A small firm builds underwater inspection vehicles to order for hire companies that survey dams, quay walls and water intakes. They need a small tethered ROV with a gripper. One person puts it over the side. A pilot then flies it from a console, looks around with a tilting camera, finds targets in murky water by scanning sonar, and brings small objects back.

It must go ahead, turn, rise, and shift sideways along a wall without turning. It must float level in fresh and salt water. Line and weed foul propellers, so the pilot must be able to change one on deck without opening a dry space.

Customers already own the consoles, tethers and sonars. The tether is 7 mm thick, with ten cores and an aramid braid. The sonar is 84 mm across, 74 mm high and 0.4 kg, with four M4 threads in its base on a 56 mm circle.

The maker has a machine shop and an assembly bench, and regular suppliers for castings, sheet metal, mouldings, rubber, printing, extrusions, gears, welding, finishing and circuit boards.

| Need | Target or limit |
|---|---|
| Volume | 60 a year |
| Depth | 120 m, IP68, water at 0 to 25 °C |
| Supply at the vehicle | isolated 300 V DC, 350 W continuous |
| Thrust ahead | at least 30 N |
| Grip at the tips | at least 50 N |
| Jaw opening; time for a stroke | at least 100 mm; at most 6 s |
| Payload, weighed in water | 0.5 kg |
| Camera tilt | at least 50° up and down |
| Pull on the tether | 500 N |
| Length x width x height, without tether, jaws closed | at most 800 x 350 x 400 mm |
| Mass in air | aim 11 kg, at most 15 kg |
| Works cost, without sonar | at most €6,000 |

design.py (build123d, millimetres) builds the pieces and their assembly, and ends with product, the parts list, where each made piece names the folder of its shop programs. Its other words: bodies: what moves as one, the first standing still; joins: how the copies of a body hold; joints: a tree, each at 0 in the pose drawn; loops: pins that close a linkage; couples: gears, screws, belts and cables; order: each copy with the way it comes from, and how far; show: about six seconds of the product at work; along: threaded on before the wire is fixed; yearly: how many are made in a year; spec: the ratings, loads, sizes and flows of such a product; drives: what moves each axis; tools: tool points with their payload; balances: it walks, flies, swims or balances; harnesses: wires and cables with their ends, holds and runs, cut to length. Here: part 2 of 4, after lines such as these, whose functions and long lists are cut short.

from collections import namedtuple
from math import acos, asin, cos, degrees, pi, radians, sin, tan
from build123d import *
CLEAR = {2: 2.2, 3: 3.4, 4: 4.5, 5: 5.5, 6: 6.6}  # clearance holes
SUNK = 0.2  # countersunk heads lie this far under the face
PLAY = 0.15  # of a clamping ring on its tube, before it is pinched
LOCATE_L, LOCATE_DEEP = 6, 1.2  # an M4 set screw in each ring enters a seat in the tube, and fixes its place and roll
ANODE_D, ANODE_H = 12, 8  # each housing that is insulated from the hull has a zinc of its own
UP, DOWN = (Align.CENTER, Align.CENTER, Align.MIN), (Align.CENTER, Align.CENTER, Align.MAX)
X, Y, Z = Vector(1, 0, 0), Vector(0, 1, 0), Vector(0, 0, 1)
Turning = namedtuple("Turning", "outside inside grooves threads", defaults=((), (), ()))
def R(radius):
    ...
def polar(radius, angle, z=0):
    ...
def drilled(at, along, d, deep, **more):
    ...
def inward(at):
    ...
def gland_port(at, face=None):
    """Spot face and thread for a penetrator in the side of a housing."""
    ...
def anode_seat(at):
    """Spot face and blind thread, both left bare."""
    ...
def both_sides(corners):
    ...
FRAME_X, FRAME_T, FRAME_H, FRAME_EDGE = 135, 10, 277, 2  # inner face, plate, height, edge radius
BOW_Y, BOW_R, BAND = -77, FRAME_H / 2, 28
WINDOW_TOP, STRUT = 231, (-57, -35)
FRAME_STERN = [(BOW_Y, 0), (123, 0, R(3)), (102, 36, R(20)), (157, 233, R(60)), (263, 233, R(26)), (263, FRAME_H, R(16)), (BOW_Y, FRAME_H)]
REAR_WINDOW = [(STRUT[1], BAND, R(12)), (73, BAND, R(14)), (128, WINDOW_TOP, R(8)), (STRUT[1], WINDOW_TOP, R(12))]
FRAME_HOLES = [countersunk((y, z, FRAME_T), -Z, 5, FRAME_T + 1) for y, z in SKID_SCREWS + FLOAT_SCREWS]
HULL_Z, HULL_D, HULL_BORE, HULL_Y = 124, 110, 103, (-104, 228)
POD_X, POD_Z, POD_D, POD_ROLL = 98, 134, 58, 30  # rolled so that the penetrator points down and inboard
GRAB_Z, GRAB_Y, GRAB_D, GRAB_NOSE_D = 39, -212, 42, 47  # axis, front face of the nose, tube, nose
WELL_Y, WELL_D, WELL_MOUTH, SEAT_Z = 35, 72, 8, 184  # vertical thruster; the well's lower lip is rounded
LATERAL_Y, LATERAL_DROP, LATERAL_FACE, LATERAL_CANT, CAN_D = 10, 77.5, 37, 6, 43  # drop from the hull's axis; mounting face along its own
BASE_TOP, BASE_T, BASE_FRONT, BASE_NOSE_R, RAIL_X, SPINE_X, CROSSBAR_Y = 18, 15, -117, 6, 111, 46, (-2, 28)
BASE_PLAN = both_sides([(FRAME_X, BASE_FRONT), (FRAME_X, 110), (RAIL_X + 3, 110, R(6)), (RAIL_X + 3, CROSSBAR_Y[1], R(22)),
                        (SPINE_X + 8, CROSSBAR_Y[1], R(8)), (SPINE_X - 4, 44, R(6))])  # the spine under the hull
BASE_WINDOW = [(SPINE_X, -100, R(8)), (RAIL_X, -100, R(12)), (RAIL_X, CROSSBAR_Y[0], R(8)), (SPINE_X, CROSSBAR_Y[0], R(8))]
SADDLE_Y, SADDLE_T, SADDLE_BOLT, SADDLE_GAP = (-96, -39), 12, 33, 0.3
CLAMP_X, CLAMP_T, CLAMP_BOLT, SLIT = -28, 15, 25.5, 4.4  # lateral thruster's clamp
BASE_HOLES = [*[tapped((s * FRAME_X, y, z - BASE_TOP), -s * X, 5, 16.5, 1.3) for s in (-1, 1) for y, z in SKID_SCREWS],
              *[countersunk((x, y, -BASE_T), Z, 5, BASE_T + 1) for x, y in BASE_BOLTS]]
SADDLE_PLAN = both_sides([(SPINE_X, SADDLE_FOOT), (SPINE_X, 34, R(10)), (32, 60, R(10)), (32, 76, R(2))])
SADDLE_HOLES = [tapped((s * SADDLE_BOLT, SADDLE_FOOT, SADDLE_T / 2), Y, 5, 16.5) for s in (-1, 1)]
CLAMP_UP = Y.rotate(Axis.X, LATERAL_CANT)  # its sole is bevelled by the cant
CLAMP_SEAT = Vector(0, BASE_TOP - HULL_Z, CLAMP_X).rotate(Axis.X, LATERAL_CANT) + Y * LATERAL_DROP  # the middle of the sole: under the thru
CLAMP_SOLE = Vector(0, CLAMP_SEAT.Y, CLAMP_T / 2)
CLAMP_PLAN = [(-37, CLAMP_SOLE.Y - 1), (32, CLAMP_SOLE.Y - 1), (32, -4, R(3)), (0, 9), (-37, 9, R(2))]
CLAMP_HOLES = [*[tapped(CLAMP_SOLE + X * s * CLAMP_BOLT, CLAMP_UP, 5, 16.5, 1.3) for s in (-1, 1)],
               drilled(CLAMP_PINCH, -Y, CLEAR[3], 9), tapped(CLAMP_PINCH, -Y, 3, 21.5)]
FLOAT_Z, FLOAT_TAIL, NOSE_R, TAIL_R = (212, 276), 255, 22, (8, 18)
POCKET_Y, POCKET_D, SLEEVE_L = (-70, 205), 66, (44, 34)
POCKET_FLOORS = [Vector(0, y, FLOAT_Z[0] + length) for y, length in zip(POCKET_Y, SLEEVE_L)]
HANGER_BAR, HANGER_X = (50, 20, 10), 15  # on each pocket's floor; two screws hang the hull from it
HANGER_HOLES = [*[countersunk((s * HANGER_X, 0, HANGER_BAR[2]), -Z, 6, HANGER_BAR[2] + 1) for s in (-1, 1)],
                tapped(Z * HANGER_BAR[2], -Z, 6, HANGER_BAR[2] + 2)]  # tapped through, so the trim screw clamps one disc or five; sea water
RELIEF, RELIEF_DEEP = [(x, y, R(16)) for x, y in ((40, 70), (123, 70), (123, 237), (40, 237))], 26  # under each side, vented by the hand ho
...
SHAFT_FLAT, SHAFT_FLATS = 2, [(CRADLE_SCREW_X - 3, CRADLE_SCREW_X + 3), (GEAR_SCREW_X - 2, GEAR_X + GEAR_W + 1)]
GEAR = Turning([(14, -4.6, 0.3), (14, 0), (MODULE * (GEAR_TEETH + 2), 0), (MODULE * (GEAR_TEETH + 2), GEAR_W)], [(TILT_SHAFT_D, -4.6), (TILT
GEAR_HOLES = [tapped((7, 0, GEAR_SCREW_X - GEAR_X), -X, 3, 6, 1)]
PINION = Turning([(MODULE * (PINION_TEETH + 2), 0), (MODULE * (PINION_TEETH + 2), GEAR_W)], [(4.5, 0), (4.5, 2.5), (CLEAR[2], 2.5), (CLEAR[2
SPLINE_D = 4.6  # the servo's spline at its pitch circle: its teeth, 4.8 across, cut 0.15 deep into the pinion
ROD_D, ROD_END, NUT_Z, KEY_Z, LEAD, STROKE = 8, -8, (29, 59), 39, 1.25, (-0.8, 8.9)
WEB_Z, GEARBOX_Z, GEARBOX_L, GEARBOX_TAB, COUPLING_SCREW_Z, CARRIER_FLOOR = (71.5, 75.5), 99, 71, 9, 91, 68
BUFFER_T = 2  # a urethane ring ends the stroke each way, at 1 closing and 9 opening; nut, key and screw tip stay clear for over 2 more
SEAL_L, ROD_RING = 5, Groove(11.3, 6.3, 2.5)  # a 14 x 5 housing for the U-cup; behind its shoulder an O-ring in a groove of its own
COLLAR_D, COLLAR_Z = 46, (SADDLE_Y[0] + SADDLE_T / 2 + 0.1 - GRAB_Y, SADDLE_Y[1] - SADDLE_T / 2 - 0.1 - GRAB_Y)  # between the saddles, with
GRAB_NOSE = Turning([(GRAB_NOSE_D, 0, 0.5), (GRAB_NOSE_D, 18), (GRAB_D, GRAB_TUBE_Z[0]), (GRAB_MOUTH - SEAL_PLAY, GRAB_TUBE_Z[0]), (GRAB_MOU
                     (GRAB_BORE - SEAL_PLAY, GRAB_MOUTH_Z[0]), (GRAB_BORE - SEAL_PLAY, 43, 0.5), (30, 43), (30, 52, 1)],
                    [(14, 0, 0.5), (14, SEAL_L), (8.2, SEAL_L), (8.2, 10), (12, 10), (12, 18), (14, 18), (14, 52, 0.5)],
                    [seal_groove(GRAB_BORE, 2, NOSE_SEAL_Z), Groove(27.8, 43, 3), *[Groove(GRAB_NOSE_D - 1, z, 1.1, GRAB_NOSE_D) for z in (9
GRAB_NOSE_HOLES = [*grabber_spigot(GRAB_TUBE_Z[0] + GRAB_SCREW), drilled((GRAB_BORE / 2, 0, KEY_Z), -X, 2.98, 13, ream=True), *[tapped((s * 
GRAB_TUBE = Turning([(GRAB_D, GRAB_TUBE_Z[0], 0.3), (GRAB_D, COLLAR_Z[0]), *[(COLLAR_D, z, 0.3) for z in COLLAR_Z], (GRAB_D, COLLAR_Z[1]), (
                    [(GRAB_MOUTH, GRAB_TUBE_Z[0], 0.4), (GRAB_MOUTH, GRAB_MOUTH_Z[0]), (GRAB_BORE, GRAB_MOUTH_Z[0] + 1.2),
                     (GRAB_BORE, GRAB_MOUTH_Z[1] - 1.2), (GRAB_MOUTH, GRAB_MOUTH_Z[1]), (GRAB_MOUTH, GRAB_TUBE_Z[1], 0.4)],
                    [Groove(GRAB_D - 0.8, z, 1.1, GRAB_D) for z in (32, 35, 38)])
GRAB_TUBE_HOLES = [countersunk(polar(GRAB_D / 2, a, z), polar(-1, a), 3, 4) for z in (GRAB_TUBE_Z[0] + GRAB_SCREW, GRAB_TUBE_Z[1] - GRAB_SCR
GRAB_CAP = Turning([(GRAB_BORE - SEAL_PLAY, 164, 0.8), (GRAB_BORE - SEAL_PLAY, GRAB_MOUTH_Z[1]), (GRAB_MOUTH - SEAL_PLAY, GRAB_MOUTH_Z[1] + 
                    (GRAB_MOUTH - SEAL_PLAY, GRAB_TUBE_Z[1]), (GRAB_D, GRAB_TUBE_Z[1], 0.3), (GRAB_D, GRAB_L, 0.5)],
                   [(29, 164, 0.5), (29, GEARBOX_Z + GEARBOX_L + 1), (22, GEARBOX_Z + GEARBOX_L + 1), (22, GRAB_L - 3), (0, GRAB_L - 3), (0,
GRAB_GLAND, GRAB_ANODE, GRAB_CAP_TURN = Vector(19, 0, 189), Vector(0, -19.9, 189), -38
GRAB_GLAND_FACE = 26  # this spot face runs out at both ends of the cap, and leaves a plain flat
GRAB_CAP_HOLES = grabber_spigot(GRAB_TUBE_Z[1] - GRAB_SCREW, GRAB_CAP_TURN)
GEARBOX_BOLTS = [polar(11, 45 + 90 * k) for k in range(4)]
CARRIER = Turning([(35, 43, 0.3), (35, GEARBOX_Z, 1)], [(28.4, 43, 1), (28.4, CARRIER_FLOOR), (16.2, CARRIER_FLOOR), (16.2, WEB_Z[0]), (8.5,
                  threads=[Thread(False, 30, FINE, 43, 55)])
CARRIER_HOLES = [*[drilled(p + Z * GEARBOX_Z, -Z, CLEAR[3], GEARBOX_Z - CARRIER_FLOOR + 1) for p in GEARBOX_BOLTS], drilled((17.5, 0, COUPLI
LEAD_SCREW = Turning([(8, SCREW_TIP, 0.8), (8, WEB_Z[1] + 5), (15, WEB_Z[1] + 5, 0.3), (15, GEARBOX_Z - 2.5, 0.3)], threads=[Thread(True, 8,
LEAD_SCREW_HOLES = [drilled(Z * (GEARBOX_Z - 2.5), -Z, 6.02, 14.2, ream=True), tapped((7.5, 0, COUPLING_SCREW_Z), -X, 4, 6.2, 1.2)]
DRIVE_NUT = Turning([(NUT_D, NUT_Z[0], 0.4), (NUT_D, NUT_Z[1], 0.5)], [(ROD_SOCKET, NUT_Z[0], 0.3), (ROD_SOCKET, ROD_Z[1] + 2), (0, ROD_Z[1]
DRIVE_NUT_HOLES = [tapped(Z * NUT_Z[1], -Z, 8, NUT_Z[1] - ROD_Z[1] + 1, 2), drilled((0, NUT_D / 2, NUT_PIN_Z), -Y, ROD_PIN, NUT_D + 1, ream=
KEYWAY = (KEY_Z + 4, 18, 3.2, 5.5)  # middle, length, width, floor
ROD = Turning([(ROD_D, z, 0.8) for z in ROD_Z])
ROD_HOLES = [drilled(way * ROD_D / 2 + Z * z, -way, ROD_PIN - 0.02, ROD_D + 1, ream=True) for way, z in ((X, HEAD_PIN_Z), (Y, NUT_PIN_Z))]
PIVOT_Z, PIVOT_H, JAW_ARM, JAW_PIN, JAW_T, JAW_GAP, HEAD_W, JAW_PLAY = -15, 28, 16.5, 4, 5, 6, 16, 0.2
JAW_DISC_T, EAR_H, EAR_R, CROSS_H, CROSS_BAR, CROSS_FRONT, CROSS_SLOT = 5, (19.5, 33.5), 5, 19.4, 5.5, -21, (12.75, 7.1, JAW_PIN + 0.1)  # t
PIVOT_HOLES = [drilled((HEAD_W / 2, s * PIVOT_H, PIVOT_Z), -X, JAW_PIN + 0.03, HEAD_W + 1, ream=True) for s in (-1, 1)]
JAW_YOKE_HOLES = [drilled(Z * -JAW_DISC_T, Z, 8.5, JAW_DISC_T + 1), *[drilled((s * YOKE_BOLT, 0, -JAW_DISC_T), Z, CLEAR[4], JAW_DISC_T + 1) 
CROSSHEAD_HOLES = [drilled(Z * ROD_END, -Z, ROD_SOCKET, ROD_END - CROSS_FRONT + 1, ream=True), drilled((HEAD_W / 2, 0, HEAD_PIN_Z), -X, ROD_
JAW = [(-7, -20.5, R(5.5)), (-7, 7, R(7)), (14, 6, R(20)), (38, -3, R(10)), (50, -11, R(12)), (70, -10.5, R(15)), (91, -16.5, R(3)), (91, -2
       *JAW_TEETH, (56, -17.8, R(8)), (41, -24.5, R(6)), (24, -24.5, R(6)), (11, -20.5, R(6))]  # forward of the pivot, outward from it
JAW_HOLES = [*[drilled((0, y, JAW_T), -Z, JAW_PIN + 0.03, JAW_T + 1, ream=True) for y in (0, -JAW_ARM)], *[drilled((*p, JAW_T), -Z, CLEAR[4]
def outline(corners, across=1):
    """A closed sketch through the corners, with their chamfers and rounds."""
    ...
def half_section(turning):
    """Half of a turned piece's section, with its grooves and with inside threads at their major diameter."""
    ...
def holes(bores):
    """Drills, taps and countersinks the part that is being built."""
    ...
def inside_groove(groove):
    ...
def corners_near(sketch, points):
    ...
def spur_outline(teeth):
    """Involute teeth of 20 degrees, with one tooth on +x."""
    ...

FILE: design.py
# ---------------------------------------------------------------- made pieces: frame
def make_port_frame():
    with BuildPart() as frame:
        with BuildSketch(mode=Mode.PRIVATE) as bow_window:
            with Locations((BOW_Y, BOW_R)):
                Circle(BOW_R - BAND)
                Rectangle(BOW_R, FRAME_H - 2 * BAND, align=(Align.MIN, Align.CENTER))
            with Locations((STRUT[0], WINDOW_TOP)):
                Rectangle(FRAME_H, FRAME_H, align=Align.MAX, mode=Mode.INTERSECT)
            fillet(corners_near(bow_window, [(STRUT[0], BAND), (-138, WINDOW_TOP)]), 16)
            fillet(corners_near(bow_window, [(STRUT[0], WINDOW_TOP)]), 8)
        with BuildSketch():
            with Locations((BOW_Y, BOW_R)):
                Circle(BOW_R)
                Rectangle(FRAME_H, FRAME_H + 2, align=(Align.MAX, Align.CENTER), mode=Mode.INTERSECT)
            add(outline(FRAME_STERN))
            add([outline(REAR_WINDOW), bow_window.sketch], mode=Mode.SUBTRACT)
        extrude(amount=FRAME_T)
        fillet(frame.faces().sort_by(Axis.Z)[-1].edges(), FRAME_EDGE)
        holes(FRAME_HOLES)
    return frame.part


def make_starboard_frame():
    with BuildPart() as frame:
        mirror(make_port_frame(), about=Plane.XY)
    return frame.part


def make_base_plate():
    with BuildPart() as plate:
        with BuildSketch():
            add(outline(BASE_PLAN))
            add([outline(BASE_WINDOW, side) for side in (-1, 1)], mode=Mode.SUBTRACT)
        extrude(amount=-BASE_T)
        fillet(plate.edges().group_by(Axis.Y)[0].sort_by(Axis.Z)[-1], BASE_NOSE_R)
        holes(BASE_HOLES)
    return plate.part


def float_section():
    """The float from the side: its nose follows the frames' bow and turns under."""
    low, high = FLOAT_Z
    crown = high - BOW_R
    slope = 180 - degrees(asin((low + NOSE_R - BOW_R) / (crown - NOSE_R)))
    turn, chin = polar(crown, slope) + (BOW_Y, BOW_R), Vector(BOW_Y + polar(crown - NOSE_R, slope).X, low)
    with BuildSketch() as section:
        with BuildLine():
            Polyline(chin, (FLOAT_TAIL, low), (FLOAT_TAIL, high), (BOW_Y, high))
            TangentArc((BOW_Y, high), turn, tangent=-X)
            TangentArc(chin, turn, tangent=-X)
        make_face()
        for z, radius in zip(FLOAT_Z, TAIL_R):
            fillet(corners_near(section, [(FLOAT_TAIL, z)]), radius)
    return section.sketch


def make_float():
    with BuildPart() as block:
        extrude(Plane.YZ * float_section(), FRAME_X, both=True)
        deck = Plane.XY.offset(FLOAT_Z[1])
        with BuildSketch(deck):
            with Locations((-GRIP_X, GRIP_Y), (GRIP_X, GRIP_Y)):
                SlotOverall(GRIP_L, GRIP_W, rotation=90)
        extrude(amount=FLOAT_Z[0] - FLOAT_Z[1], mode=Mode.SUBTRACT)
        fillet(block.edges(Select.LAST).group_by(Axis.Z)[-1], GRIP_LIP)
        with Locations((0, WELL_Y, FLOAT_Z[1])):
            Hole(WELL_D / 2)
        mouth, lip = block.edges(Select.LAST).filter_by(GeomType.CIRCLE).sort_by(Axis.Z)
        fillet(lip, HOLE_LIP)
        fillet(mouth, WELL_MOUTH)
        with Locations(*POCKET_FLOORS):
            Cylinder(POCKET_D / 2, FLOAT_Z[1] - FLOAT_Z[0], align=UP, mode=Mode.SUBTRACT)
        with BuildSketch(Plane.XY.offset(FLOAT_Z[0])):
            add(outline(RELIEF))
            mirror(about=Plane.YZ)
        extrude(amount=RELIEF_DEEP, dir=Z, mode=Mode.SUBTRACT)
        with BuildSketch(Plane.XY.offset(FLOAT_Z[0])):
            SlotCenterPoint((Vector(CABLE_WAY[0]) + CABLE_WAY[1]) / 2, CABLE_WAY[1], CABLE_WAY_W)
        extrude(amount=CABLE_WAY_TOP - FLOAT_Z[0], mode=Mode.SUBTRACT)
        holes(FLOAT_HOLES)
    return block.part


def make_float_insert():
    with BuildPart() as insert:
        revolve(half_section(INSERT), Axis.Z)
        holes(INSERT_HOLES)
    return insert.part


def make_front_sleeve():
    with BuildPart() as sleeve:
        revolve(half_section(SLEEVES[0]), Axis.Z)
    return sleeve.part


def make_rear_sleeve():
    with BuildPart() as sleeve:
        revolve(half_section(SLEEVES[1]), Axis.Z)
    return sleeve.part


def hanger_plan():
    with BuildSketch() as plan:
        RectangleRounded(*HANGER_BAR[:2], 6)
    return plan.sketch


def make_hanger_bar():
    with BuildPart() as bar:
        extrude(hanger_plan(), HANGER_BAR[2])
        holes(HANGER_HOLES)
    return bar.part


def make_keel():
    with BuildPart() as keel:
        with Locations((0, KEEL_Y, KEEL_TOP)):
            Box(*KEEL, align=DOWN)
        fillet(keel.edges().filter_by(Axis.Y), 1)
        holes(KEEL_HOLES)
    return keel.part


def make_sonar_sleeve():
    with BuildPart() as sleeve:
        revolve(half_section(SONAR_SLEEVE), Axis.Z)
    return sleeve.part


def make_trim_disc():
    with BuildPart() as disc:
        Cylinder(POCKET_D / 2 - 1, DISC_T, align=UP)
        holes(DISC_HOLES)
    return disc.part


def make_sonar_plate():
    with BuildPart() as plate:
        with BuildSketch():
            RectangleRounded(SONAR_PLATE_W, SONAR_PLATE_W, 10)
            with Locations(*SONAR_BOLTS):
                Circle(CLEAR[4] / 2, mode=Mode.SUBTRACT)
        extrude(amount=SONAR_PLATE_T)
    return plate.part


def make_hull_band():
    with BuildPart() as band:
        with BuildSketch() as plan:
            Circle(HULL_D / 2 + BAND_WALL)
            Rectangle(2 * BAND_POST, BAND_TOP, align=(Align.CENTER, Align.MIN))
            fillet(corners_near(plan, [(s * BAND_POST, HULL_D / 2) for s in (-1, 1)]), 4.5)
            Circle((HULL_D + PLAY) / 2, mode=Mode.SUBTRACT)
            Rectangle(SLIT, BAND_TOP, align=(Align.CENTER, Align.MIN), mode=Mode.SUBTRACT)
        extrude(amount=BAND_T)
        holes(BAND_HOLES)
    return band.part


def make_cable_clip():
    with BuildPart() as clip:
        with BuildSketch() as plan:
            with Locations(CLIP_MIDDLE):
                Circle(CLIP_R)
            Rectangle(*CLIP_LUG, align=(Align.CENTER, Align.MIN))
            Rectangle(CLIP_FOOT, -CLIP_SOLE.Y, align=(Align.CENTER, Align.MAX))
            fillet(corners_near(plan, both_sides([(CLIP_LUG[0] / 2, HULL_D / 2), (CLIP_FOOT / 2, -HULL_D / 2)])), 2.2)
            Circle((HULL_D + PLAY) / 2, mode=Mode.SUBTRACT)
            for angle, d in CLIPPED.values():
                rim = CLIP_MIDDLE + polar(CLIP_R, angle)
                with Locations(rim):
                    Rectangle(2 * NOTCH_DEEP, d - NOTCH_SNAP, rotation=angle, mode=Mode.SUBTRACT)
                with Locations(rim - polar(NOTCH_DEEP, angle)):
                    Circle(d / 2, mode=Mode.SUBTRACT)
                fillet(corners_near(plan, [rim + polar(d / 2, angle + side) for side in (-90, 90)]), 1)
            Rectangle(SLIT, HULL_D, align=(Align.CENTER, Align.MIN), mode=Mode.SUBTRACT)
        extrude(amount=CLIP_T)
        holes(CLIP_HOLES)
    return clip.part


def make_saddle():
    with BuildPart() as saddle:
        with BuildSketch():
            add(outline(SADDLE_PLAN))
            with Locations((0, HULL_Z)):
                Circle(HULL_D / 2, mode=Mode.SUBTRACT)
            with Locations((0, GRAB_Z - GRAB_D / 2)):
                SlotCenterToCenter(GRAB_D, GRAB_D, rotation=90, mode=Mode.SUBTRACT)
        extrude(amount=SADDLE_T)
        holes(SADDLE_HOLES)
    return saddle.part


def make_lateral_clamp():
    with BuildPart() as clamp:
        with BuildSketch() as plan:
            add(outline(CLAMP_PLAN))
            Circle(CAN_D / 2 + 4)
            fillet(corners_near(plan, [(-24, 9), (25, -1)]), 2.5)
            Circle(CAN_D / 2, mode=Mode.SUBTRACT)
            Rectangle(CAN_D, SLIT, align=(Align.MAX, Align.CENTER), mode=Mode.SUBTRACT)
        extrude(amount=CLAMP_T)
        split(bisect_by=Plane(CLAMP_SOLE, z_dir=CLAMP_UP))
        holes(CLAMP_HOLES)
    return clamp.part


def yoke_plan(jaws=()):
    with BuildSketch() as plan:
        Circle(HULL_D / 2 + YOKE_WALL + 1)
        for side in jaws:
            add(outline(YOKE_JAW, side))
        with Locations((0, sum(YOKE_WEB) / 2)):
            Rectangle(2 * POD_X, YOKE_WEB[1] - YOKE_WEB[0])
        with Locations((-POD_X, POD_RISE), (POD_X, POD_RISE)):
            Circle(POD_D / 2 + YOKE_WALL)
            RectangleRounded(20, 4.5 - TAB_HOLE[1], 4, align=(Align.CENTER, Align.MAX))  # lamp tab
        roots = [(55, YOKE_WEB[1]), (68, YOKE_WEB[1]), (58, YOKE_WEB[0]), (75, YOKE_WEB[0]), (POD_X - 10, -21), (POD_X + 10, -21)]
        fillet(corners_near(plan, both_sides(roots)), 2.5)
        Circle((HULL_D + PLAY) / 2, mode=Mode.SUBTRACT)
        with Locations((-POD_X, POD_RISE), (POD_X, POD_RISE)):
            Circle((POD_D + PLAY) / 2, mode=Mode.SUBTRACT)
        with Locations((0, YOKE_SLIT_Y)):
            Rectangle(2 * POD_X, SLIT, mode=Mode.SUBTRACT)  # one screw a side pinches both pod and hull
    return plan.sketch


def make_pod_yoke():
    with BuildPart() as yoke:
        extrude(yoke_plan(), YOKE_T)
        holes(YOKE_HOLES)
    return yoke.part


def make_rear_pod_yoke():
    with BuildPart() as yoke:
        with BuildSketch():
            add(yoke_plan(jaws=(-1, 1)))
            Rectangle(2 * YOKE_MOUTH, HULL_D, align=(Align.CENTER, Align.MIN), mode=Mode.SUBTRACT)  # passes the vertical thruster
        extrude(amount=YOKE_T)
        holes(YOKE_HOLES + YOKE_LUG_HOLES)
    return yoke.part


def yoke_bridge_plan():
    with BuildSketch() as plan:
        SlotOverall(*YOKE_BRIDGE[:2])
        Circle(THRUSTER_D / 2 + 1, mode=Mode.SUBTRACT)
    return plan.sketch


def make_yoke_bridge():
    with BuildPart() as bridge:
        extrude(yoke_bridge_plan(), YOKE_BRIDGE[2] / 2, both=True)
        holes(YOKE_BRIDGE_HOLES)
    return bridge.part


# ---------------------------------------------------------------- made pieces: hull
def make_hull_tube():
    with BuildPart() as tube:
        revolve(half_section(HULL), Axis.Z)
        with Locations(Plane((0, 0, WELL_Y - HULL_Y[0]), z_dir=-Y)):
            Cylinder(THRUSTER_D / 2, HULL_D, align=UP, mode=Mode.SUBTRACT)
        holes(HULL_HOLES + HULL_SEATS)
    return tube.part


def make_thruster_seat():
    with BuildPart() as seat:
        revolve(half_section(SEAT), Axis.Z)
        holes(thruster_face(0))
    return seat.part


def make_front_flange():
    with BuildPart() as flange:
        revolve(half_section(FLANGE), Axis.Z)
        holes(FLANGE_HOLES)
    return flange.part


def make_dome_bezel():
    with BuildPart() as bezel:
        revolve(half_section(BEZEL), Axis.Z)
        holes(BEZEL_HOLES)
    return bezel.part


DOME = Turning([(DOME_FLANGE[0], DOME_BACK, 0.3), (DOME_FLANGE[0], DOME_BACK + DOME_FLANGE[1], 0.5), (2 * DOME_R, DOME_BACK + DOME_FLANGE[1]), (2 * DOME_R, DOME_R, R(DOME_R))],
               [(2 * (DOME_R - DOME_WALL), DOME_BACK), (2 * (DOME_R - DOME_WALL), DOME_R - DOME_WALL, R(DOME_R - DOME_WALL)), (0, DOME_R - DOME_WALL), (0, DOME_R)])


def make_dome():
    with BuildPart() as dome:
        revolve(half_section(DOME), Axis.Z)
    return dome.part


def make_rear_cap():
    with BuildPart() as cap:
        revolve(half_section(CAP), Axis.Z)
        holes(CAP_HOLES)
    return cap.part


def make_heat_bridge():
    with BuildPart() as bridge:
        with Locations((0, BRIDGE_Y[1], BRIDGE_Z[0])):
            Box(BRIDGE_W, BRIDGE_Y[1] - BRIDGE_Y[0], BRIDGE_Z[1] - BRIDGE_Z[0], align=(Align.CENTER, Align.MAX, Align.MIN))
            Box(BRIDGE_W, FOOT_T, FOOT_TOP - BRIDGE_Z[0], align=(Align.CENTER, Align.MAX, Align.MIN))
        holes(BRIDGE_HOLES)
    return bridge.part


def make_tray():
    outer = TRAY_BEND + TRAY_T
    with BuildPart() as tray:
        with BuildSketch(Plane.XZ.offset(-TRAY_Y[1])):  # floor with the bends of both cheeks
            add(outline(both_sides([(TRAY_X + TRAY_T, TRAY_FLOOR - TRAY_T, R(outer)), (TRAY_X + TRAY_T, TRAY_FLOOR + TRAY_BEND),
                                    (TRAY_X, TRAY_FLOOR + TRAY_BEND), (TRAY_X, TRAY_FLOOR, R(TRAY_BEND))])))
        extrude(amount=TRAY_Y[1] - TRAY_Y[0])
        with BuildSketch(Plane.YZ.offset(TRAY_X), Plane.YZ.offset(-TRAY_X - TRAY_T)):
            add(outline(CHEEK))
            with Locations(*CHEEK_TIES):
                Circle(TIE_HOLE / 2, mode=Mode.SUBTRACT)
        extrude(amount=TRAY_T)
        with Locations((TRAY_X, SERVO_Y + SERVO_MID, 0)):
            Box(3 * TRAY_T, *SERVO_WINDOW, mode=Mode.SUBTRACT)
        holes([drilled((x, y, TRAY_FLOOR), -Z, CLEAR[3], 3) for x, y in POSTS + FLOOR_SCREWS])
        holes(CHEEK_HOLES)
    return tray.part


def make_tray_bulkhead():
    with BuildPart() as bulkhead:
        with BuildSketch(mode=Mode.PRIVATE) as opening:
            Circle(BULKHEAD_BORE / 2)
            with Locations((0, TRAY_FLOOR - TRAY_T)):
                Rectangle(HULL_D, HULL_D, align=(Align.CENTER, Align.MIN), mode=Mode.INTERSECT)
            fillet(corners_near(opening, [(s * BULKHEAD_BORE / 2, TRAY_FLOOR) for s in (-1, 1)]), 4.5)
        with BuildSketch() as plan:
            Circle(BULKHEAD_D / 2)
            add(opening.sketch, mode=Mode.SUBTRACT)
            with Locations((0, BULKHEAD_TOP)):  # open above
                Rectangle(HULL_D, HULL_D, align=(Align.CENTER, Align.MIN), mode=Mode.SUBTRACT)
            fillet(plan.vertices().group_by(Axis.Y)[-1], 2)
        extrude(amount=BULKHEAD_T)
        holes(BULKHEAD_HOLES)
    return bulkhead.part


def make_camera_cradle():
    with BuildPart() as cradle:
        with BuildSketch():
            RectangleRounded(CRADLE_W, CRADLE_W, 3)
            with Locations((0, CRADLE_WINDOW[2])):
                RectangleRounded(*CRADLE_WINDOW[:2], 3.5, mode=Mode.SUBTRACT)
        extrude(amount=CRADLE_T / 2, both=True)
        with Locations(*CAMERA_BOLTS):
            Cylinder(3, CRADLE_BOSS, align=DOWN)
        holes(CRADLE_HOLES)
    return cradle.part


def make_tilt_shaft():
    with BuildPart() as shaft:
        revolve(half_section(SHAFT), Axis.Z)
        for start, end in SHAFT_FLATS:
            with Locations((SHAFT_FLAT, 0, start)):
                Box(2, TILT_SHAFT_D, end - start, align=(Align.MIN, Align.CENTER, Align.MIN), mode=Mode.SUBTRACT)
    return shaft.part


def make_tilt_gear():
    with BuildPart() as gear:
        extrude(spur_outline(GEAR_TEETH), 2 * GEAR_W, both=True)
        revolve(half_section(GEAR), Axis.Z, mode=Mode.INTERSECT)
        holes(GEAR_HOLES)
    return gear.part


def make_tilt_pinion():
    with BuildPart() as pinion:
        extrude(spur_outline(PINION_TEETH), 2 * GEAR_W, both=True)
        revolve(half_section(PINION), Axis.Z, mode=Mode.INTERSECT)
    return pinion.part


def board_plan(board):
    with BuildSketch() as plan:
        RectangleRounded(board[0], board[1], BOARD_CORNER)
        with Locations(*board_holes(board)):
            Circle(1.6, mode=Mode.SUBTRACT)
    return plan.sketch


def make_drive_board():
    with BuildPart() as board:
        extrude(board_plan(DRIVE_BOARD), BOARD_T)
    return board.part


def make_nose_board():
    with BuildPart() as board:
        extrude(board_plan(NOSE_BOARD), BOARD_T)
    return board.part


def make_led_board():
    with BuildPart() as board:
        Cylinder(LED_D / 2, LED_T, align=UP)
        Hole(1.6)
    return board.part


def make_thermal_pad():
    with BuildPart() as pad:
        Cylinder(LED_D / 2, PAD_T, align=UP)
        Hole(CLEAR[3] / 2)
        with Locations(LED_WAY[:2]):
            Hole(LED_WAY[2] / 2)
    return pad.part


# ---------------------------------------------------------------- made pieces: thrusters and lamps
def make_thruster_head():
    with BuildPart() as head:
        revolve(half_section(HEAD), Axis.Z)
        holes(HEAD_HOLES)
    return head.part


def make_coupling_cup():
    with BuildPart() as cup:
        revolve(half_section(CUP), Axis.Z)
        holes(CUP_HOLES)
    return cup.part


def make_rotor_pin():
    with BuildPart() as pin:
        revolve(half_section(PIN), Axis.Z)
        holes(PIN_HOLES)
    return pin.part


def make_magnet_hub():
    with BuildPart() as hub:
        revolve(half_section(HUB), Axis.Z)
        holes(HUB_HOLES)
    return hub.part


def make_wet_rotor():
    with BuildPart() as rotor:
        revolve(half_section(ROTOR), Axis.Z)
        with Locations((PROP_FLAT, 0, PROP_Z)):
            Box(2, PROP_SEAT, PIN_L, align=(Align.MIN, Align.CENTER, Align.MIN), mode=Mode.SUBTRACT)
        holes(ROTOR_HOLES)
    return rotor.part

def between_spokes(outer, inner, spoke, corner):
    with BuildSketch() as openings:
        Circle(outer)
        Circle(inner, mode=Mode.SUBTRACT)
        with PolarLocations(DUCT_BORE / 2, 3, 30):
            Rectangle(DUCT_BORE, spoke, mode=Mode.SUBTRACT)
        fillet(openings.vertices(), corner)
    return openings.sketch


def nozzle_inlets():
    return between_spokes(DUCT_BORE / 2 - 0.05, DUCT_HUB / 2, SPOKE[0], 4.2)


def bell_section(flare):
    """The three mouths, where they have opened by flare; they leave the hub's cone alone."""
    return between_spokes(DUCT_BORE / 2 - 0.08 + flare, DUCT_HUB / 2 + 1 + BELL_FLARE - flare, SPOKE_NOSE + 2 * (BELL_FLARE - flare), BELL_CORNER + flare)


def bell_station(angle):
    """Flare and z where the mouth's wall leans out by this angle."""
    return BELL_R * (1 - cos(radians(angle))), DUCT_Z[0] + BELL_R * (sin(radians(BELL_ANGLE)) - sin(radians(angle)))


def bell_mouth():
    with BuildPart() as mouth:
        for flare, z in map(bell_station, range(0, BELL_ANGLE + 4, 12)):
            with BuildSketch(Plane.XY.offset(z)):
                add(bell_section(flare).faces().sort_by(Axis.Y)[-1])
        loft()
    return mouth.part


def make_nozzle():
    with BuildPart() as nozzle:
        revolve(half_section(NOZZLE), Axis.Z)
        extrude(Plane.XY.offset(DUCT_Z[0] - 0.3) * nozzle_inlets(), SPOKE[1] + 1, mode=Mode.SUBTRACT)
        mouth = bell_mouth()
        with PolarLocations(0, 3):
            add(mouth, mode=Mode.SUBTRACT)
        with BuildSketch(Plane.YZ):
            with Locations((0, DUCT_WINDOW[2])):
                SlotOverall(*DUCT_WINDOW[:2])
        extrude(amount=DUCT_D, both=True, mode=Mode.SUBTRACT)
        holes(NOZZLE_SEATS)
        holes(NOZZLE_HOLES)
    return nozzle.part


def pitch_plane(angle):
    """The plane through the axis at this angle from a blade's middle, with its x on the screw surface."""
    return Plane(Z * (PROP_MID + PROP_PITCH * angle / 360), polar(1, angle), polar(1, angle - 90))


def make_right_propeller():
    root = PROP_HUB / 2 - 1
    with BuildPart() as blade:
        for angle, radius, thick, thin in sorted(PROP_BLADE):
            with BuildSketch(pitch_plane(angle)):
                Polygon((root, -thick / 2), (radius, -thin / 2), (radius, thin / 2), (root, thick / 2), align=None)
        loft()
    with BuildPart() as propeller:
        with BuildSketch(Plane(Z * PROP_MID, polar(1, 60), Z)):
            Circle(PROP_HUB / 2)
        extrude(amount=PROP_L / 2, both=True, taper=1)
        with PolarLocations(0, 3):
            add(blade.part)
        with BuildSketch(Plane.XY.offset(PROP_Z)):
            Circle(PROP_SEAT / 2 + 0.3)
            with Locations((PROP_FLAT + 0.3, 0)):
                Rectangle(2, PROP_SEAT, align=(Align.MIN, Align.CENTER), mode=Mode.SUBTRACT)
        extrude(amount=PROP_L, taper=0.7, mode=Mode.SUBTRACT)
    return propeller.part


def make_left_propeller():
    with BuildPart() as propeller:
        mirror(make_right_propeller(), about=Plane.XZ)
    return propeller.part


def make_pod_body():
    with BuildPart() as pod:
        revolve(half_section(POD), Axis.Z)
        inside_groove(POD_RECESS)
        holes(gland_port(POD_GLAND) + anode_seat(POD_ANODE) + POD_SEATS)
        holes(POD_HOLES)
    return pod.part


def make_lateral_can():
    with BuildPart() as can:
        revolve(half_section(CAN), Axis.Z)
        holes(gland_port(CAN_GLAND) + anode_seat(CAN_ANODE))
        holes(thruster_face(0))
    return can.part


def make_lamp_tube():
    with BuildPart() as tube:
        revolve(half_section(LAMP_TUBE), Axis.Z)
        holes(LAMP_TUBE_HOLES)
    return tube.part


def make_lamp_bezel():
    with BuildPart() as bezel:
        revolve(half_section(LAMP_BEZEL), Axis.Z)
    return bezel.part


def make_low_lamp_body():
    with BuildPart() as body:
        revolve(half_section(LOW_LAMP), Axis.Z)
        holes(LOW_LAMP_HOLES)
    return body.part


def make_low_lamp_bezel():
    with BuildPart() as bezel:
        revolve(half_section(LOW_BEZEL), Axis.Z)
    return bezel.part


# ---------------------------------------------------------------- made pieces: grabber (their -y is up)
def make_grabber_nose():
    with BuildPart() as nose:
        revolve(half_section(GRAB_NOSE), Axis.Z)
        inside_groove(ROD_RING)
        holes(GRAB_NOSE_HOLES)
    return nose.part


def make_grabber_tube():
    with BuildPart() as tube:
        revolve(half_section(GRAB_TUBE), Axis.Z)
        with Locations((0, GRAB_D / 2, COLLAR_Z[0])):
            Box(COLLAR_D, COLLAR_D, COLLAR_Z[1] - COLLAR_Z[0], align=(Align.CENTER, Align.MIN, Align.MIN), mode=Mode.SUBTRACT)
        holes(GRAB_TUBE_HOLES)
    return tube.part


def make_grabber_cap():
    with BuildPart() as cap:
        revolve(half_section(GRAB_CAP), Axis.Z)
        holes(gland_port(GRAB_GLAND, GRAB_GLAND_FACE) + anode_seat(GRAB_ANODE))
        holes(GRAB_CAP_HOLES)
    return cap.part


def make_bearing_carrier():
    with BuildPart() as carrier:
        revolve(half_section(CARRIER), Axis.Z)
        holes(CARRIER_HOLES)
    return carrier.part


def make_lead_screw():
    with BuildPart() as screw:
        revolve(half_section(LEAD_SCREW), Axis.Z)
        holes(LEAD_SCREW_HOLES)
    return screw.part


def make_drive_nut():
    with BuildPart() as nut:
        revolve(half_section(DRIVE_NUT), Axis.Z)
        holes(DRIVE_NUT_HOLES)
        with BuildSketch(Plane.YZ.offset(KEYWAY[3])):
            with Locations((0, KEYWAY[0])):
                SlotOverall(KEYWAY[1], KEYWAY[2], rotation=90)
        extrude(amount=3, mode=Mode.SUBTRACT)
    return nut.part


def make_push_rod():
    with BuildPart() as rod:
        revolve(half_section(ROD), Axis.Z)
        holes(ROD_HOLES)
    return rod.part


def jaw_yoke_ears():
    middle, high = sum(EAR_H) / 2, EAR_H[1] - EAR_H[0]
    with BuildSketch(Plane.XY.offset(-JAW_DISC_T)) as ears:
        with Locations((0, -middle)):  # fork for the upper jaw
            Rectangle(HEAD_W, high)
            Rectangle(JAW_T + 2 * JAW_PLAY, high, mode=Mode.SUBTRACT)
        with Locations((0, middle)):  # tongue between the lower plates
            Rectangle(JAW_GAP - 2 * JAW_PLAY, high)
    return ears.sketch


def make_jaw_yoke():
    with BuildPart() as yoke:
        with BuildSketch() as foot:
            Circle(23)
            Rectangle(HEAD_W, 2 * EAR_H[1])
            fillet(corners_near(foot, [(s * HEAD_W / 2, t * 21) for s in (-1, 1) for t in (-1, 1)]), 4.5)
        extrude(amount=-JAW_DISC_T)
        extrude(jaw_yoke_ears(), CROSS_FRONT + JAW_DISC_T)
        tips = yoke.edges().filter_by(Axis.X).group_by(Axis.Z)[0]
        fillet([edge for edge in tips if abs(edge.center().Y) > sum(EAR_H) / 2], EAR_R)
        holes(JAW_YOKE_HOLES + PIVOT_HOLES)
    return yoke.part


def crosshead_plan():
    fork, tongue = JAW_T / 2 + JAW_PLAY, JAW_GAP / 2 - JAW_PLAY
    return outline(both_sides([(fork, -CROSS_BAR, R(2)), (fork, -CROSS_H), (HEAD_W / 2, -CROSS_H, 1), (HEAD_W / 2, CROSS_BAR, 0.5), (tongue, CROSS_BAR, R(2)), (tongue, CROSS_H, 0.5)]))


def make_crosshead():
    with BuildPart() as crosshead:
        extrude(Pos(Z * ROD_END) * crosshead_plan(), ROD_END - CROSS_FRONT, dir=-Z)
        with BuildSketch(Plane.YZ):
            with Locations((-CROSS_SLOT[0], PIVOT_Z), (CROSS_SLOT[0], PIVOT_Z)):
                SlotOverall(*CROSS_SLOT[1:])
        extrude(amount=HEAD_W, both=True, mode=Mode.SUBTRACT)
        holes(CROSSHEAD_HOLES)
    return crosshead.part


def make_jaw_plate():
    with BuildPart() as jaw:
        extrude(outline(JAW), JAW_T, dir=Z)
        holes(JAW_HOLES)
    return jaw.part


# ---------------------------------------------------------------- standard parts
def hex_socket(across, top, deep):
    with BuildPart() as socket:
        with BuildSketch(Plane.XY.offset(top)):
            RegularPolygon(across / 2, 6, major_radius=False)
        extrude(amount=-deep)
    return socket.part


def make_screw(standard, m, length):
    if standard == "ISO4762":
        d, key = {2: (3.8, 1.5), 3: (5.5, 2.5), 4: (7, 3), 5: (8.5, 4)}[m]
        head = [(m, 0), (d, 0), (d, m, 0.1 * m)]
    elif standard == "ISO7380":
        key, head = {3: 2, 4: 2.5}[m], [(m, 0), (1.9 * m, 0), (1.9 * m, 0.55 * m, R(0.45 * m))]
    elif standard == "ISO10642":
        key, head = {3: 2, 4: 2.5, 5: 3, 6: 4}[m], [(m, -0.62 * m), (2.24 * m, 0)]
    else:
        key, head = m / 2, [(m, 0)]
    with BuildPart() as screw:
        revolve(half_section(Turning([(m, -length, 0.12 * m), *head])), Axis.Z)
        add(hex_socket(key, head[-1][1], 0.45 * m), mode=Mode.SUBTRACT)
    return screw.part


def make_shoulder_screw(d, length):
    m, thread, head, high = 3, 7, 7, 3
    with BuildPart() as screw:
        revolve(half_section(Turning([(m, -thread, 0.4), (m, 0), (d - 0.04, 0), (d - 0.04, length), (head, length), (head, length + high, 0.5)])), Axis.Z)
        add(hex_socket(d / 2, length + high, 0.4 * d), mode=Mode.SUBTRACT)
    return screw.part


def make_nut(m, across, high, collar=0):
    with BuildPart() as nut:
        add(hex_socket(across, high, high))
        if collar:
            Cylinder(0.47 * across, collar, align=UP)
        Hole(m / 2)
    return nut.part


def make_ring(bore, outside, length, edge=0):
    with BuildPart() as ring:
        revolve(half_section(Turning([(outside, 0, edge), (outside, length, edge)], [(bore, 0, edge), (bore, length, edge)])), Axis.Z)
    return ring.part


def make_o_ring(bore, cord):
    with BuildPart() as ring:
        Torus((bore + cord) / 2, cord / 2)
    return ring.part


def make_flanged_bush(bore, outside, length, flange):
    with BuildPart() as bush:
        revolve(half_section(Turning([(outside + 0.06, 1 - length, 0.3), (outside + 0.06, 0), (flange, 0), (flange, 1)], [(bore + 0.1, 1 - length), (bore + 0.1, 1, 0.3)])), Axis.Z)  # as sold; pressed in, the bore is 0.04 over size
    return bush.part


def make_rod_seal():
    with BuildPart() as seal:
        with BuildSketch(Plane.XZ):
            Polygon((4.1, 0), (6.9, 0), (7.15, 3.3), (6.6, 4), (6.1, 4), (5.5, 2.2), (4.9, 4), (4.4, 4), (3.85, 3.3), align=None)
        revolve(axis=Axis.Z)
    return seal.part


def make_circlip():
    with BuildPart() as clip:
        with BuildSketch():
            Circle(8.5)
            with Locations((-7.8, -3.5), (-7.8, 3.5)):
                Circle(1.7)
                Circle(0.8, mode=Mode.SUBTRACT)
            Circle(ROTOR.grooves[0].root / 2, mode=Mode.SUBTRACT)
            Rectangle(10, 3.3, align=(Align.MAX, Align.CENTER), mode=Mode.SUBTRACT)
        extrude(amount=1)
    return clip.part


def make_e_clip():
    with BuildPart() as clip:
        with BuildSketch():
            Circle(5.5)
            Circle(PIN.grooves[0].root / 2, mode=Mode.SUBTRACT)
            Rectangle(6, 4.1, align=(Align.MIN, Align.CENTER), mode=Mode.SUBTRACT)
        extrude(amount=0.7)
    return clip.part


def make_lens(d, crown):
    """A plano-convex glass with a flat rim."""
    clear = d / 2 - GLASS_RIM
    with BuildPart() as lens:
        with BuildSketch(Plane.XZ):
            with BuildLine():
                Polyline((0, GLASS_T + crown), (0, 0), (d / 2, 0), (d / 2, GLASS_T), (clear, GLASS_T))
                TangentArc((0, GLASS_T + crown), (clear, GLASS_T), tangent=X)
            make_face()
        revolve(axis=Axis.Z)
    return lens.part


def make_eye_bolt():
    with BuildPart() as bolt:
        revolve(half_section(Turning([(8, -13, 0.75), (8, 0), (20, 0), (20, 2.7), (4.5, 6)])), Axis.Z)
        with Locations(Z * EYE_D / 2):
            Torus((EYE_D - EYE_BAR) / 2, EYE_BAR / 2, rotation=(90, 0, 0))
    return bolt.part


SHACKLE_LUG = (13, 6.6)
SHACKLE_SIDE = SHACKLE_R + SHACKLE_LUG[1] / 2


def make_shackle():
    with BuildPart() as shackle:
        with BuildLine(Plane.YZ):
            Line((0, SHACKLE_R), (SHACKLE_L, SHACKLE_R))
            TangentArc((SHACKLE_L, SHACKLE_R), (SHACKLE_L, -SHACKLE_R), tangent=(1, 0))
            Line((SHACKLE_L, -SHACKLE_R), (0, -SHACKLE_R))
        with BuildSketch(Plane(Z * SHACKLE_R, z_dir=Y)):
            Circle(SHACKLE_BAR / 2)
        sweep()
        with Locations(Z * SHACKLE_R, Z * -SHACKLE_R):
            Cylinder(SHACKLE_LUG[0] / 2, SHACKLE_LUG[1])
        holes([drilled(Z * 0, Z, SHACKLE_BAR + 0.2, SHACKLE_SIDE + 1), drilled(Z * 0, -Z, SHACKLE_BAR, SHACKLE_SIDE + 1)])
    return shackle.part


def make_shackle_pin():
    with BuildPart() as pin:
        revolve(half_section(Turning([(SHACKLE_BAR, -SHACKLE_SIDE, 0.6), (SHACKLE_BAR, SHACKLE_SIDE), (10, SHACKLE_SIDE), (10, SHACKLE_SIDE + 2, 0.5)])), Axis.Z)
        with BuildSketch(Plane.YZ):
            with Locations((0, SHACKLE_SIDE + 5.5)):
                Circle(5)
                Circle(1.5, mode=Mode.SUBTRACT)
        extrude(amount=1.5, both=True)
    return pin.part


def make_cable_grip():
    tail, mouth = STOCKING_X
    eye = Y * (SHACKLE_R + ROPE_EYE - (SHACKLE_BAR + ROPE_D) / 2)
    with BuildPart() as grip:
        with BuildLine():
            FilletPolyline(eye + polar(ROPE_EYE, 70), (20, 56), (mouth + 16, 62), (mouth + 16, STOCKING_Y - 5.7), (mouth - 4, STOCKING_Y - 5.7), radius=9)
        with BuildSketch(Plane(eye + polar(ROPE_EYE, 70), z_dir=Vector(20, 56) - eye - polar(ROPE_EYE, 70))):
            Circle(ROPE_D / 2 - 0.1)
        sweep()
        with Locations(eye):
            Torus(ROPE_EYE, ROPE_D / 2)
        stocking = Turning([(TETHER_D + 2, tail, 0.5), (TETHER_D + 2, mouth - 18), (16, mouth - 6), (16, mouth)], [(TETHER_D, tail), (TETHER_D, mouth)])
        revolve(Plane(Y * STOCKING_Y, Y, X) * half_section(stocking), Axis(Y * STOCKING_Y, X))
    return grip.part


# ---------------------------------------------------------------- units as sold
def make_motor():
    with BuildPart() as motor:
        revolve(half_section(Turning([(13, -MOTOR_L - 3), (13, -MOTOR_L), (MOTOR_D, -MOTOR_L, 0.5), (MOTOR_D, 0, 0.5), (MOTOR_PILOT, 0), (MOTOR_PILOT, 3)])), Axis.Z)
        with Locations(*[(s * MOTOR_TAB, 0, -MOTOR_L) for s in (-1, 1)]):
            Box(0.5, 3.5, 5, align=DOWN)
        holes([drilled(Z * 3, -Z, MOTOR_SHAFT + 0.04, 13, flat=True), *[drilled((s * MOTOR_BOLT, 0, 0), -Z, 3, 6, flat=True) for s in (-1, 1)]])
    return motor.part


def make_flatted_shaft(d, inside, length, flat):
    with BuildPart() as shaft:
        revolve(half_section(Turning([(d, -inside), (d, length, 0.4)])), Axis.Z)
        with Locations((d / 2 - 0.5, 0, length)):
            Box(2, d, flat, align=(Align.MIN, Align.CENTER, Align.MAX), mode=Mode.SUBTRACT)
    return shaft.part


def make_gear_motor():
    with BuildPart() as motor:
        revolve(half_section(Turning([(9, -GEARBOX_L - 2), (9, -GEARBOX_L), (27.7, -GEARBOX_L, R(0.8)), (27.7, -33), (28, -33), (28, 0, 0.4), (16, 0), (16, 2)])), Axis.Z)
        with Locations(*[(s * GEARBOX_TAB, 0, -GEARBOX_L) for s in (-1, 1)]):
            Box(0.5, 2.5, 6, align=DOWN)
        holes([drilled(Z * 2, -Z, 6.1, 7, flat=True), *[drilled(p, -Z, 3, 5, flat=True) for p in GEARBOX_BOLTS]])
    return motor.part


def make_servo():
    with BuildPart() as servo:
        with Locations((SERVO_MID, 0, -15.9)):
            Box(*SERVO_CASE, 22.7, align=UP)
        fillet(servo.edges().filter_by(Axis.Z), 0.6)
        with BuildSketch():
            with Locations((SERVO_MID, 0)):
                RectangleRounded(32.3, SERVO_CASE[1], 1)
            with Locations(*[(x, 0) for x in SERVO_BOLTS]):
                Circle(1.1, mode=Mode.SUBTRACT)
        extrude(amount=SERVO_EAR)
        Cylinder(5.8, 10.8, align=UP)
        with Locations((6.6, 0)):
            Cylinder(2.8, 10.8, align=UP)
        holes([drilled(Z * 10.8, -Z, 5, 2, flat=True)])
    return servo.part


def make_servo_spline():
    with BuildPart() as spline:
        revolve(half_section(Turning([(SPLINE_D, 8.8), (SPLINE_D, 13.8)], [(0, 8.8), (0, 9.3), (2, 9.3), (2, 13.8)])), Axis.Z)
    return spline.part


def make_camera_board():
    with BuildPart() as board:
        with BuildSketch(Plane.XY.offset(CAMERA_Z)):
            RectangleRounded(CAMERA_W, CAMERA_W, 1.5)
        extrude(amount=BOARD_T)
        with Locations(Z * (CAMERA_Z + BOARD_T)):
            with Locations((-8, 16), (4, 16), (-16, -10), (6, -16), (16, 4)):
                Box(8, 6, 1.5, align=UP)  # chips
            with Locations((-17, 2), (-17, 8), (-6, -17)):
                Cylinder(2, 4, align=UP)  # capacitors
        with Locations((0, CRADLE_WINDOW[2], CAMERA_Z)):
            Box(7, 4, 4, align=DOWN)  # socket
        holes([drilled(p, Z, CLEAR[2], 2) for p in CAMERA_BOLTS])
    return board.part


def make_camera_lens():
    with BuildPart() as lens:
        Box(20, 20, 5, align=UP)
        revolve(half_section(Turning([(17, 5), (17, 14), (14, 14), (14, 21), (19, 21, 0.5), (19, 29, 0.8)], [(0, 5), (0, 28), (10, 27), (15, 29)])), Axis.Z)
    return lens.part


def make_converter():
    with BuildPart() as converter:
        Box(*CONVERTER, align=DOWN)
        fillet(converter.edges().filter_by(Axis.Z), 2)
        holes([drilled((x, y, 0), -Z, 3, CONVERTER[2] + 1) for x, y in CONVERTER_BOLTS])
    return converter.part


SONAR_D, SONAR_HEAD, SONAR_H, SONAR_BLOCK = 84, 73, (32, 67, 74), (48, 52, 20)  # connector block: width, reach, height


def make_sonar():
    with BuildPart() as sonar:
        with BuildSketch():
            RectangleRounded(SONAR_BLOCK[0], SONAR_BLOCK[1], 5, align=(Align.CENTER, Align.MIN))
        extrude(amount=SONAR_BLOCK[2])
        fillet(sonar.edges().group_by(Axis.Z)[-1], 2)
        revolve(half_section(Turning([(SONAR_D, 0, 1), (SONAR_D, SONAR_H[0], R(2)), (SONAR_HEAD, SONAR_H[0] + 5), (SONAR_HEAD, SONAR_H[1], R(4)),
                                      (14, SONAR_H[2] - 1), (14, SONAR_H[2])])), Axis.Z)
        holes([drilled(p, Z, 4, 12, flat=True) for p in SONAR_BOLTS])
        add(hex_socket(4, SONAR_H[2], 2), mode=Mode.SUBTRACT)  # oil plug
    return sonar.part


def make_port_fitting(top_d, high, bore=0):
    """A body with an M10 thread, a hexagon with its face seal, and a round top: penetrator, vent, sensor or socket."""
    with BuildPart() as fitting:
        add(hex_socket(14, 6, 6))
        revolve(half_section(Turning([(GLAND_M, -GLAND_THREAD, 0.8), (GLAND_M, 1), (top_d, 1), (top_d, high, 1)])), Axis.Z)
        if bore:
            Hole(bore / 2)
    return fitting.part


TIE_MOUNT, EARTH_WASHER_T = (15, 9, 4), 1.5


def make_tie_mount():
    with BuildPart() as mount:
        Box(*TIE_MOUNT, align=UP)
        fillet(mount.edges().filter_by(Axis.Y).group_by(Axis.Z)[-1], 2)
        with Locations(Z * TIE_MOUNT[2] / 2):
            Box(5, TIE_MOUNT[1], 1.8, mode=Mode.SUBTRACT)
    return mount.part


def make_tether_socket():
    hexagon, collar, face = SOCKET_Z
    with BuildPart() as socket:
        add(hex_socket(24, hexagon, hexagon))
        revolve(half_section(Turning([(SOCKET_STEM, -SOCKET_STEM_L, 0.8), (SOCKET_STEM, 1), (SOCKET_THREAD, 1), (SOCKET_THREAD, collar, 0.8), (PLUG_D, collar), (PLUG_D, face)])), Axis.Z)
        with Locations(*[p + Z * face for p in CONTACTS]):
            Cylinder(1.25, CONTACT_L, align=UP)
    return socket.part


def make_tether_plug():
    with BuildPart() as plug:
        revolve(half_section(Turning([(PLUG_D, SOCKET_Z[2]), (PLUG_D, PLUG_Z[0]), (15, PLUG_Z[0]), (9, PLUG_Z[1])])), Axis.Z)
        holes([drilled(p + Z * SOCKET_Z[2], Z, 2.5, CONTACT_L + 1, flat=True) for p in CONTACTS])
    return plug.part


def make_locking_sleeve():
    start, end = SOCKET_Z[0] + 1, PLUG_Z[0] + 3
    with BuildPart() as sleeve:
        revolve(half_section(Turning([(30, start, 0.5), (30, end, 1.5)], [(SOCKET_THREAD, start), (SOCKET_THREAD, SOCKET_Z[1] + 3), (PLUG_D + 1, SOCKET_Z[1] + 3),
                                                                         (PLUG_D + 1, PLUG_Z[0]), (16, PLUG_Z[0]), (16, end)])), Axis.Z)
        with Locations(Z * end), PolarLocations(16, 12, 15):
            Cylinder(2, 28, align=DOWN, mode=Mode.SUBTRACT)  # finger flutes
    return sleeve.part


# ---------------------------------------------------------------- places
def facing(at, z_dir, x_dir=None):
    return Plane(origin=at, x_dir=x_dir, z_dir=z_dir).location


def seated(place, bore, sunk=SUNK):
    """Where a screw's head lies in a hole of the piece at that place."""
    return place * facing(bore.at + bore.along * sunk, -bore.along)


def point(place, *at):
    return (place * Pos(*at)).position


FLIP = Rot(180, 0, 0)
PODS = [facing((s * POD_X, 0, POD_Z), Y, X) for s in (-1, 1)]
POD_BODIES = [place * Rot(0, 0, s * POD_ROLL) for place, s in zip(PODS, (-1, 1))]
LATERAL = Pos(0, LATERAL_Y, HULL_Z) * Rot(0, -LATERAL_CANT, 0) * facing(Z * -LATERAL_DROP, X, Y)
THRUSTERS = [*[place * Pos(Z * POD_Y[1]) * Rot(0, 0, s * POD_ROLL) for place, s in zip(PODS, (1, -1))], Pos(0, WELL_Y, SEAT_Z), LATERAL * Pos(Z * LATERAL_FACE)]
THRUSTER_NAMES = ["starboard", "port", "vertical", "lateral"]
LOW = facing((-POD_X, YOKE_Y[0] - YOKE_T / 2, LOW_LAMP_Z), -Y, X)
PADS = [*[place * Pos(Z * LAMP_FLOOR) * Rot(0, 180, 0) for place in PODS], LOW * Pos(Z * LOW_FLOOR)]
LEDS = [place * Pos(Z * PAD_T) for place in PADS]
TUBE, STERN = [facing((0, y, HULL_Z), Y, X) for y in HULL_Y]
BOW = facing((0, HULL_Y[0], HULL_Z), -Y, X)
PORT_AT = {name: STERN * Pos(polar(PORT_R, -angle, CAP_T)) * Rot(0, 0, -angle) for name, angle in PORTS.items()}
EYE, EARTH = STERN * Pos(Z * CAP_BOSS), STERN * Pos(0, -EARTH_RISE, -CAP_T) * FLIP
SHACKLE = Pos(point(EYE, Z * (EYE_D - EYE_BAR - SHACKLE_BAR / 2)))
STOCKING = SHACKLE * Pos(Y * SHACKLE_L) * Rot(-STOCKING_DROOP, 0, 0)
BANDS = [facing((0, y + BAND_T / 2, HULL_Z), -Y, X) for y in POCKET_Y]
YOKES = [facing((0, y + YOKE_T / 2, HULL_Z), -Y, X) for y in YOKE_Y]
CLAMP = LATERAL * Pos(CLAMP_SEAT - CLAMP_SOLE)
CAMERA = facing((0, DOME_Y, HULL_Z), -Y, X) * Rot(-TILT_POSE, 0, 0)
TILT = CAMERA * facing((0, 0, 0), X, Y)
SERVO = facing((TRAY_X - SERVO_EAR, SERVO_Y, HULL_Z), X, Y)
PINION_TURN = TILT_POSE * GEAR_TEETH / PINION_TEETH + 180 / PINION_TEETH
GRAB = facing((0, GRAB_Y, GRAB_Z), Y, X)
GRAB_END = GRAB * Rot(0, 0, GRAB_CAP_TURN)
UPPER_JAW = GRAB * facing((JAW_T / 2, -PIVOT_H, PIVOT_Z), -X, -Z)
LOWER_JAWS = [GRAB * facing((x, PIVOT_H, PIVOT_Z), X, -Z) for x in (-HEAD_W / 2, JAW_GAP / 2)]
JAW_PINS = [GRAB * facing((0, y, PIVOT_Z), -X, Y) for y in (-PIVOT_H, JAW_ARM - PIVOT_H, PIVOT_H - JAW_ARM, PIVOT_H)]
JAW_PIN_L, WASHER_T = 18, 0.8
POD_GLANDS = [place * facing(POD_GLAND, Y) for place in POD_BODIES]
CAN_GLAND_AT, GRAB_GLAND_AT, LOW_GLAND_AT = THRUSTERS[3] * facing(CAN_GLAND, X), GRAB_END * facing(GRAB_GLAND, X), LOW * Pos(*LED_WAY[:2]) * FLIP
SONAR = Pos(0, SONAR_Y, FLOAT_Z[1]) * Rot(0, 0, SONAR_TURN)
HANGERS = [Pos(floor + Z * HANGER_BAR[2]) for floor in POCKET_FLOORS]
CLIPS = [facing((0, y + CLIP_T / 2, HULL_Z), -Y, X) for y in CLIP_Y]

TIE_MOUNTS = [Pos(45, 44, FLOAT_Z[1]) * Rot(0, 0, 60), Pos(-37, 9.5, CABLE_WAY_TOP) * Rot(0, 0, 34) * FLIP, THRUSTERS[2] * Pos(0, -11.5, MOTOR_FACE - MOTOR_L) * FLIP]
LOCATED = [*[seated(place, seat, LOCATE_DEEP - LOCATE_L) for place in POD_BODIES for seat in POD_SEATS], *[seated(TUBE, seat, LOCATE_DEEP - LOCATE_L) for seat in HULL_SEATS]]
ANODES = [place * facing(at, -inward(at)) for place, at in (*[(pod, POD_ANODE) for pod in POD_BODIES], (THRUSTERS[3], CAN_ANODE), (GRAB_END, GRAB_ANODE))]
SCREWS = {"Frame screw": ("ISO10642", 5, 25), "Base screw": ("ISO10642", 5, 30), "Front hanger screw": ("ISO10642", 6, 70), "Rear hanger screw": ("ISO10642", 6, 60),
          "Sonar screw": ("ISO4762", 4, 75), "Pinch screw": ("ISO4762", 4, 25), "Clamp screw": ("ISO4762", 3, 20), "Hull screw": ("ISO10642", 3, 8),
          "Tray screw": ("ISO4762", 3, 20), "Board screw": ("ISO7380", 3, 8), "Camera screw": ("ISO4762", 2, 6), "Servo screw": ("ISO4762", 2, 5),
          "Cradle set screw": ("ISO4026", 3, 20), "Hub set screw": ("ISO4026", 3, 5), "Motor screw": ("ISO4762", 3, 6), "Nozzle screw": ("ISO4762", 3, 20),
          "Lamp screw": ("ISO4762", 3, 20), "Anode screw": ("ISO4762", 4, 20), "Grabber screw": ("ISO10642", 3, 6), "Gearbox screw": ("ISO4762", 3, 35),
          "Coupling set screw": ("ISO4026", 4, 5), "Jaw yoke screw": ("ISO4762", 4, 12), "Jaw bolt": ("ISO7380", 4, 25),
          "Trim screw": ("ISO10642", 6, 35), "Keel screw": ("ISO10642", 4, 25), "Band screw": ("ISO4762", 4, 45), "Locating screw": ("ISO4026", 4, LOCATE_L),
          "Bridge screw": ("ISO4762", 4, 20), "Converter screw": ("ISO7380", 3, 20), "Spacer screw": ("ISO7380", 3, 12), "Small anode screw": ("ISO4762", 3, 12),
          "Earth screw": ("ISO4762", 4, 8), "Yoke screw": ("ISO4762", 4, 18)}
O_RINGS = {"Hull O-ring": (98, 3), "Dome O-ring": (98, 3), "Head O-ring": (36.5, 2), "Cup O-ring": (28.5, 2), "Pod O-ring": (44.5, 2),
           "Lamp O-ring": (45, 2), "Low lamp O-ring": (35, 2), "Grabber O-ring": (32.5, 2), "Rod O-ring": (ROD_D, 2)}


def in_groove(groove):
    return Pos(Z * (groove.start + groove.width / 2))


if __name__ == "__main__":
    screw = {name: make_screw(*size) for name, size in SCREWS.items()}
    o_ring = {name: make_o_ring(*size) for name, size in O_RINGS.items()}
    insert, hanger, disc, band, saddle = make_float_insert(), make_hanger_bar(), make_trim_disc(), make_hull_band(), make_saddle()
    head, cup, hub, rotor, nozzle, propeller = make_thruster_head(), make_coupling_cup(), make_magnet_hub(), make_wet_rotor(), make_nozzle(), make_right_propeller()
    motor, motor_shaft, circlip, rotor_pin = make_motor(), make_flatted_shaft(MOTOR_SHAFT, 10, 25, 12), make_circlip(), make_rotor_pin()
    cross_pin, pin_washer, e_clip, nozzle_washer = make_ring(0, 2, 12), make_ring(6.4, 12, PIN_WASHER_T), make_e_clip(), make_ring(3.2, 7, NOZZLE_WASHER_T)
    front_sleeve, rear_sleeve, tie_mount, pad, anode = make_front_sleeve(), make_rear_sleeve(), make_tie_mount(), make_thermal_pad(), make_ring(CLEAR[3], ANODE_D, ANODE_H, 0.3)
    earth_washer, spacer, buffer = make_ring(4.3, 8, EARTH_WASHER_T), make_ring(3.2, 6, SPACER_L), make_ring(ROD_D - 0.2, 13, BUFFER_T)
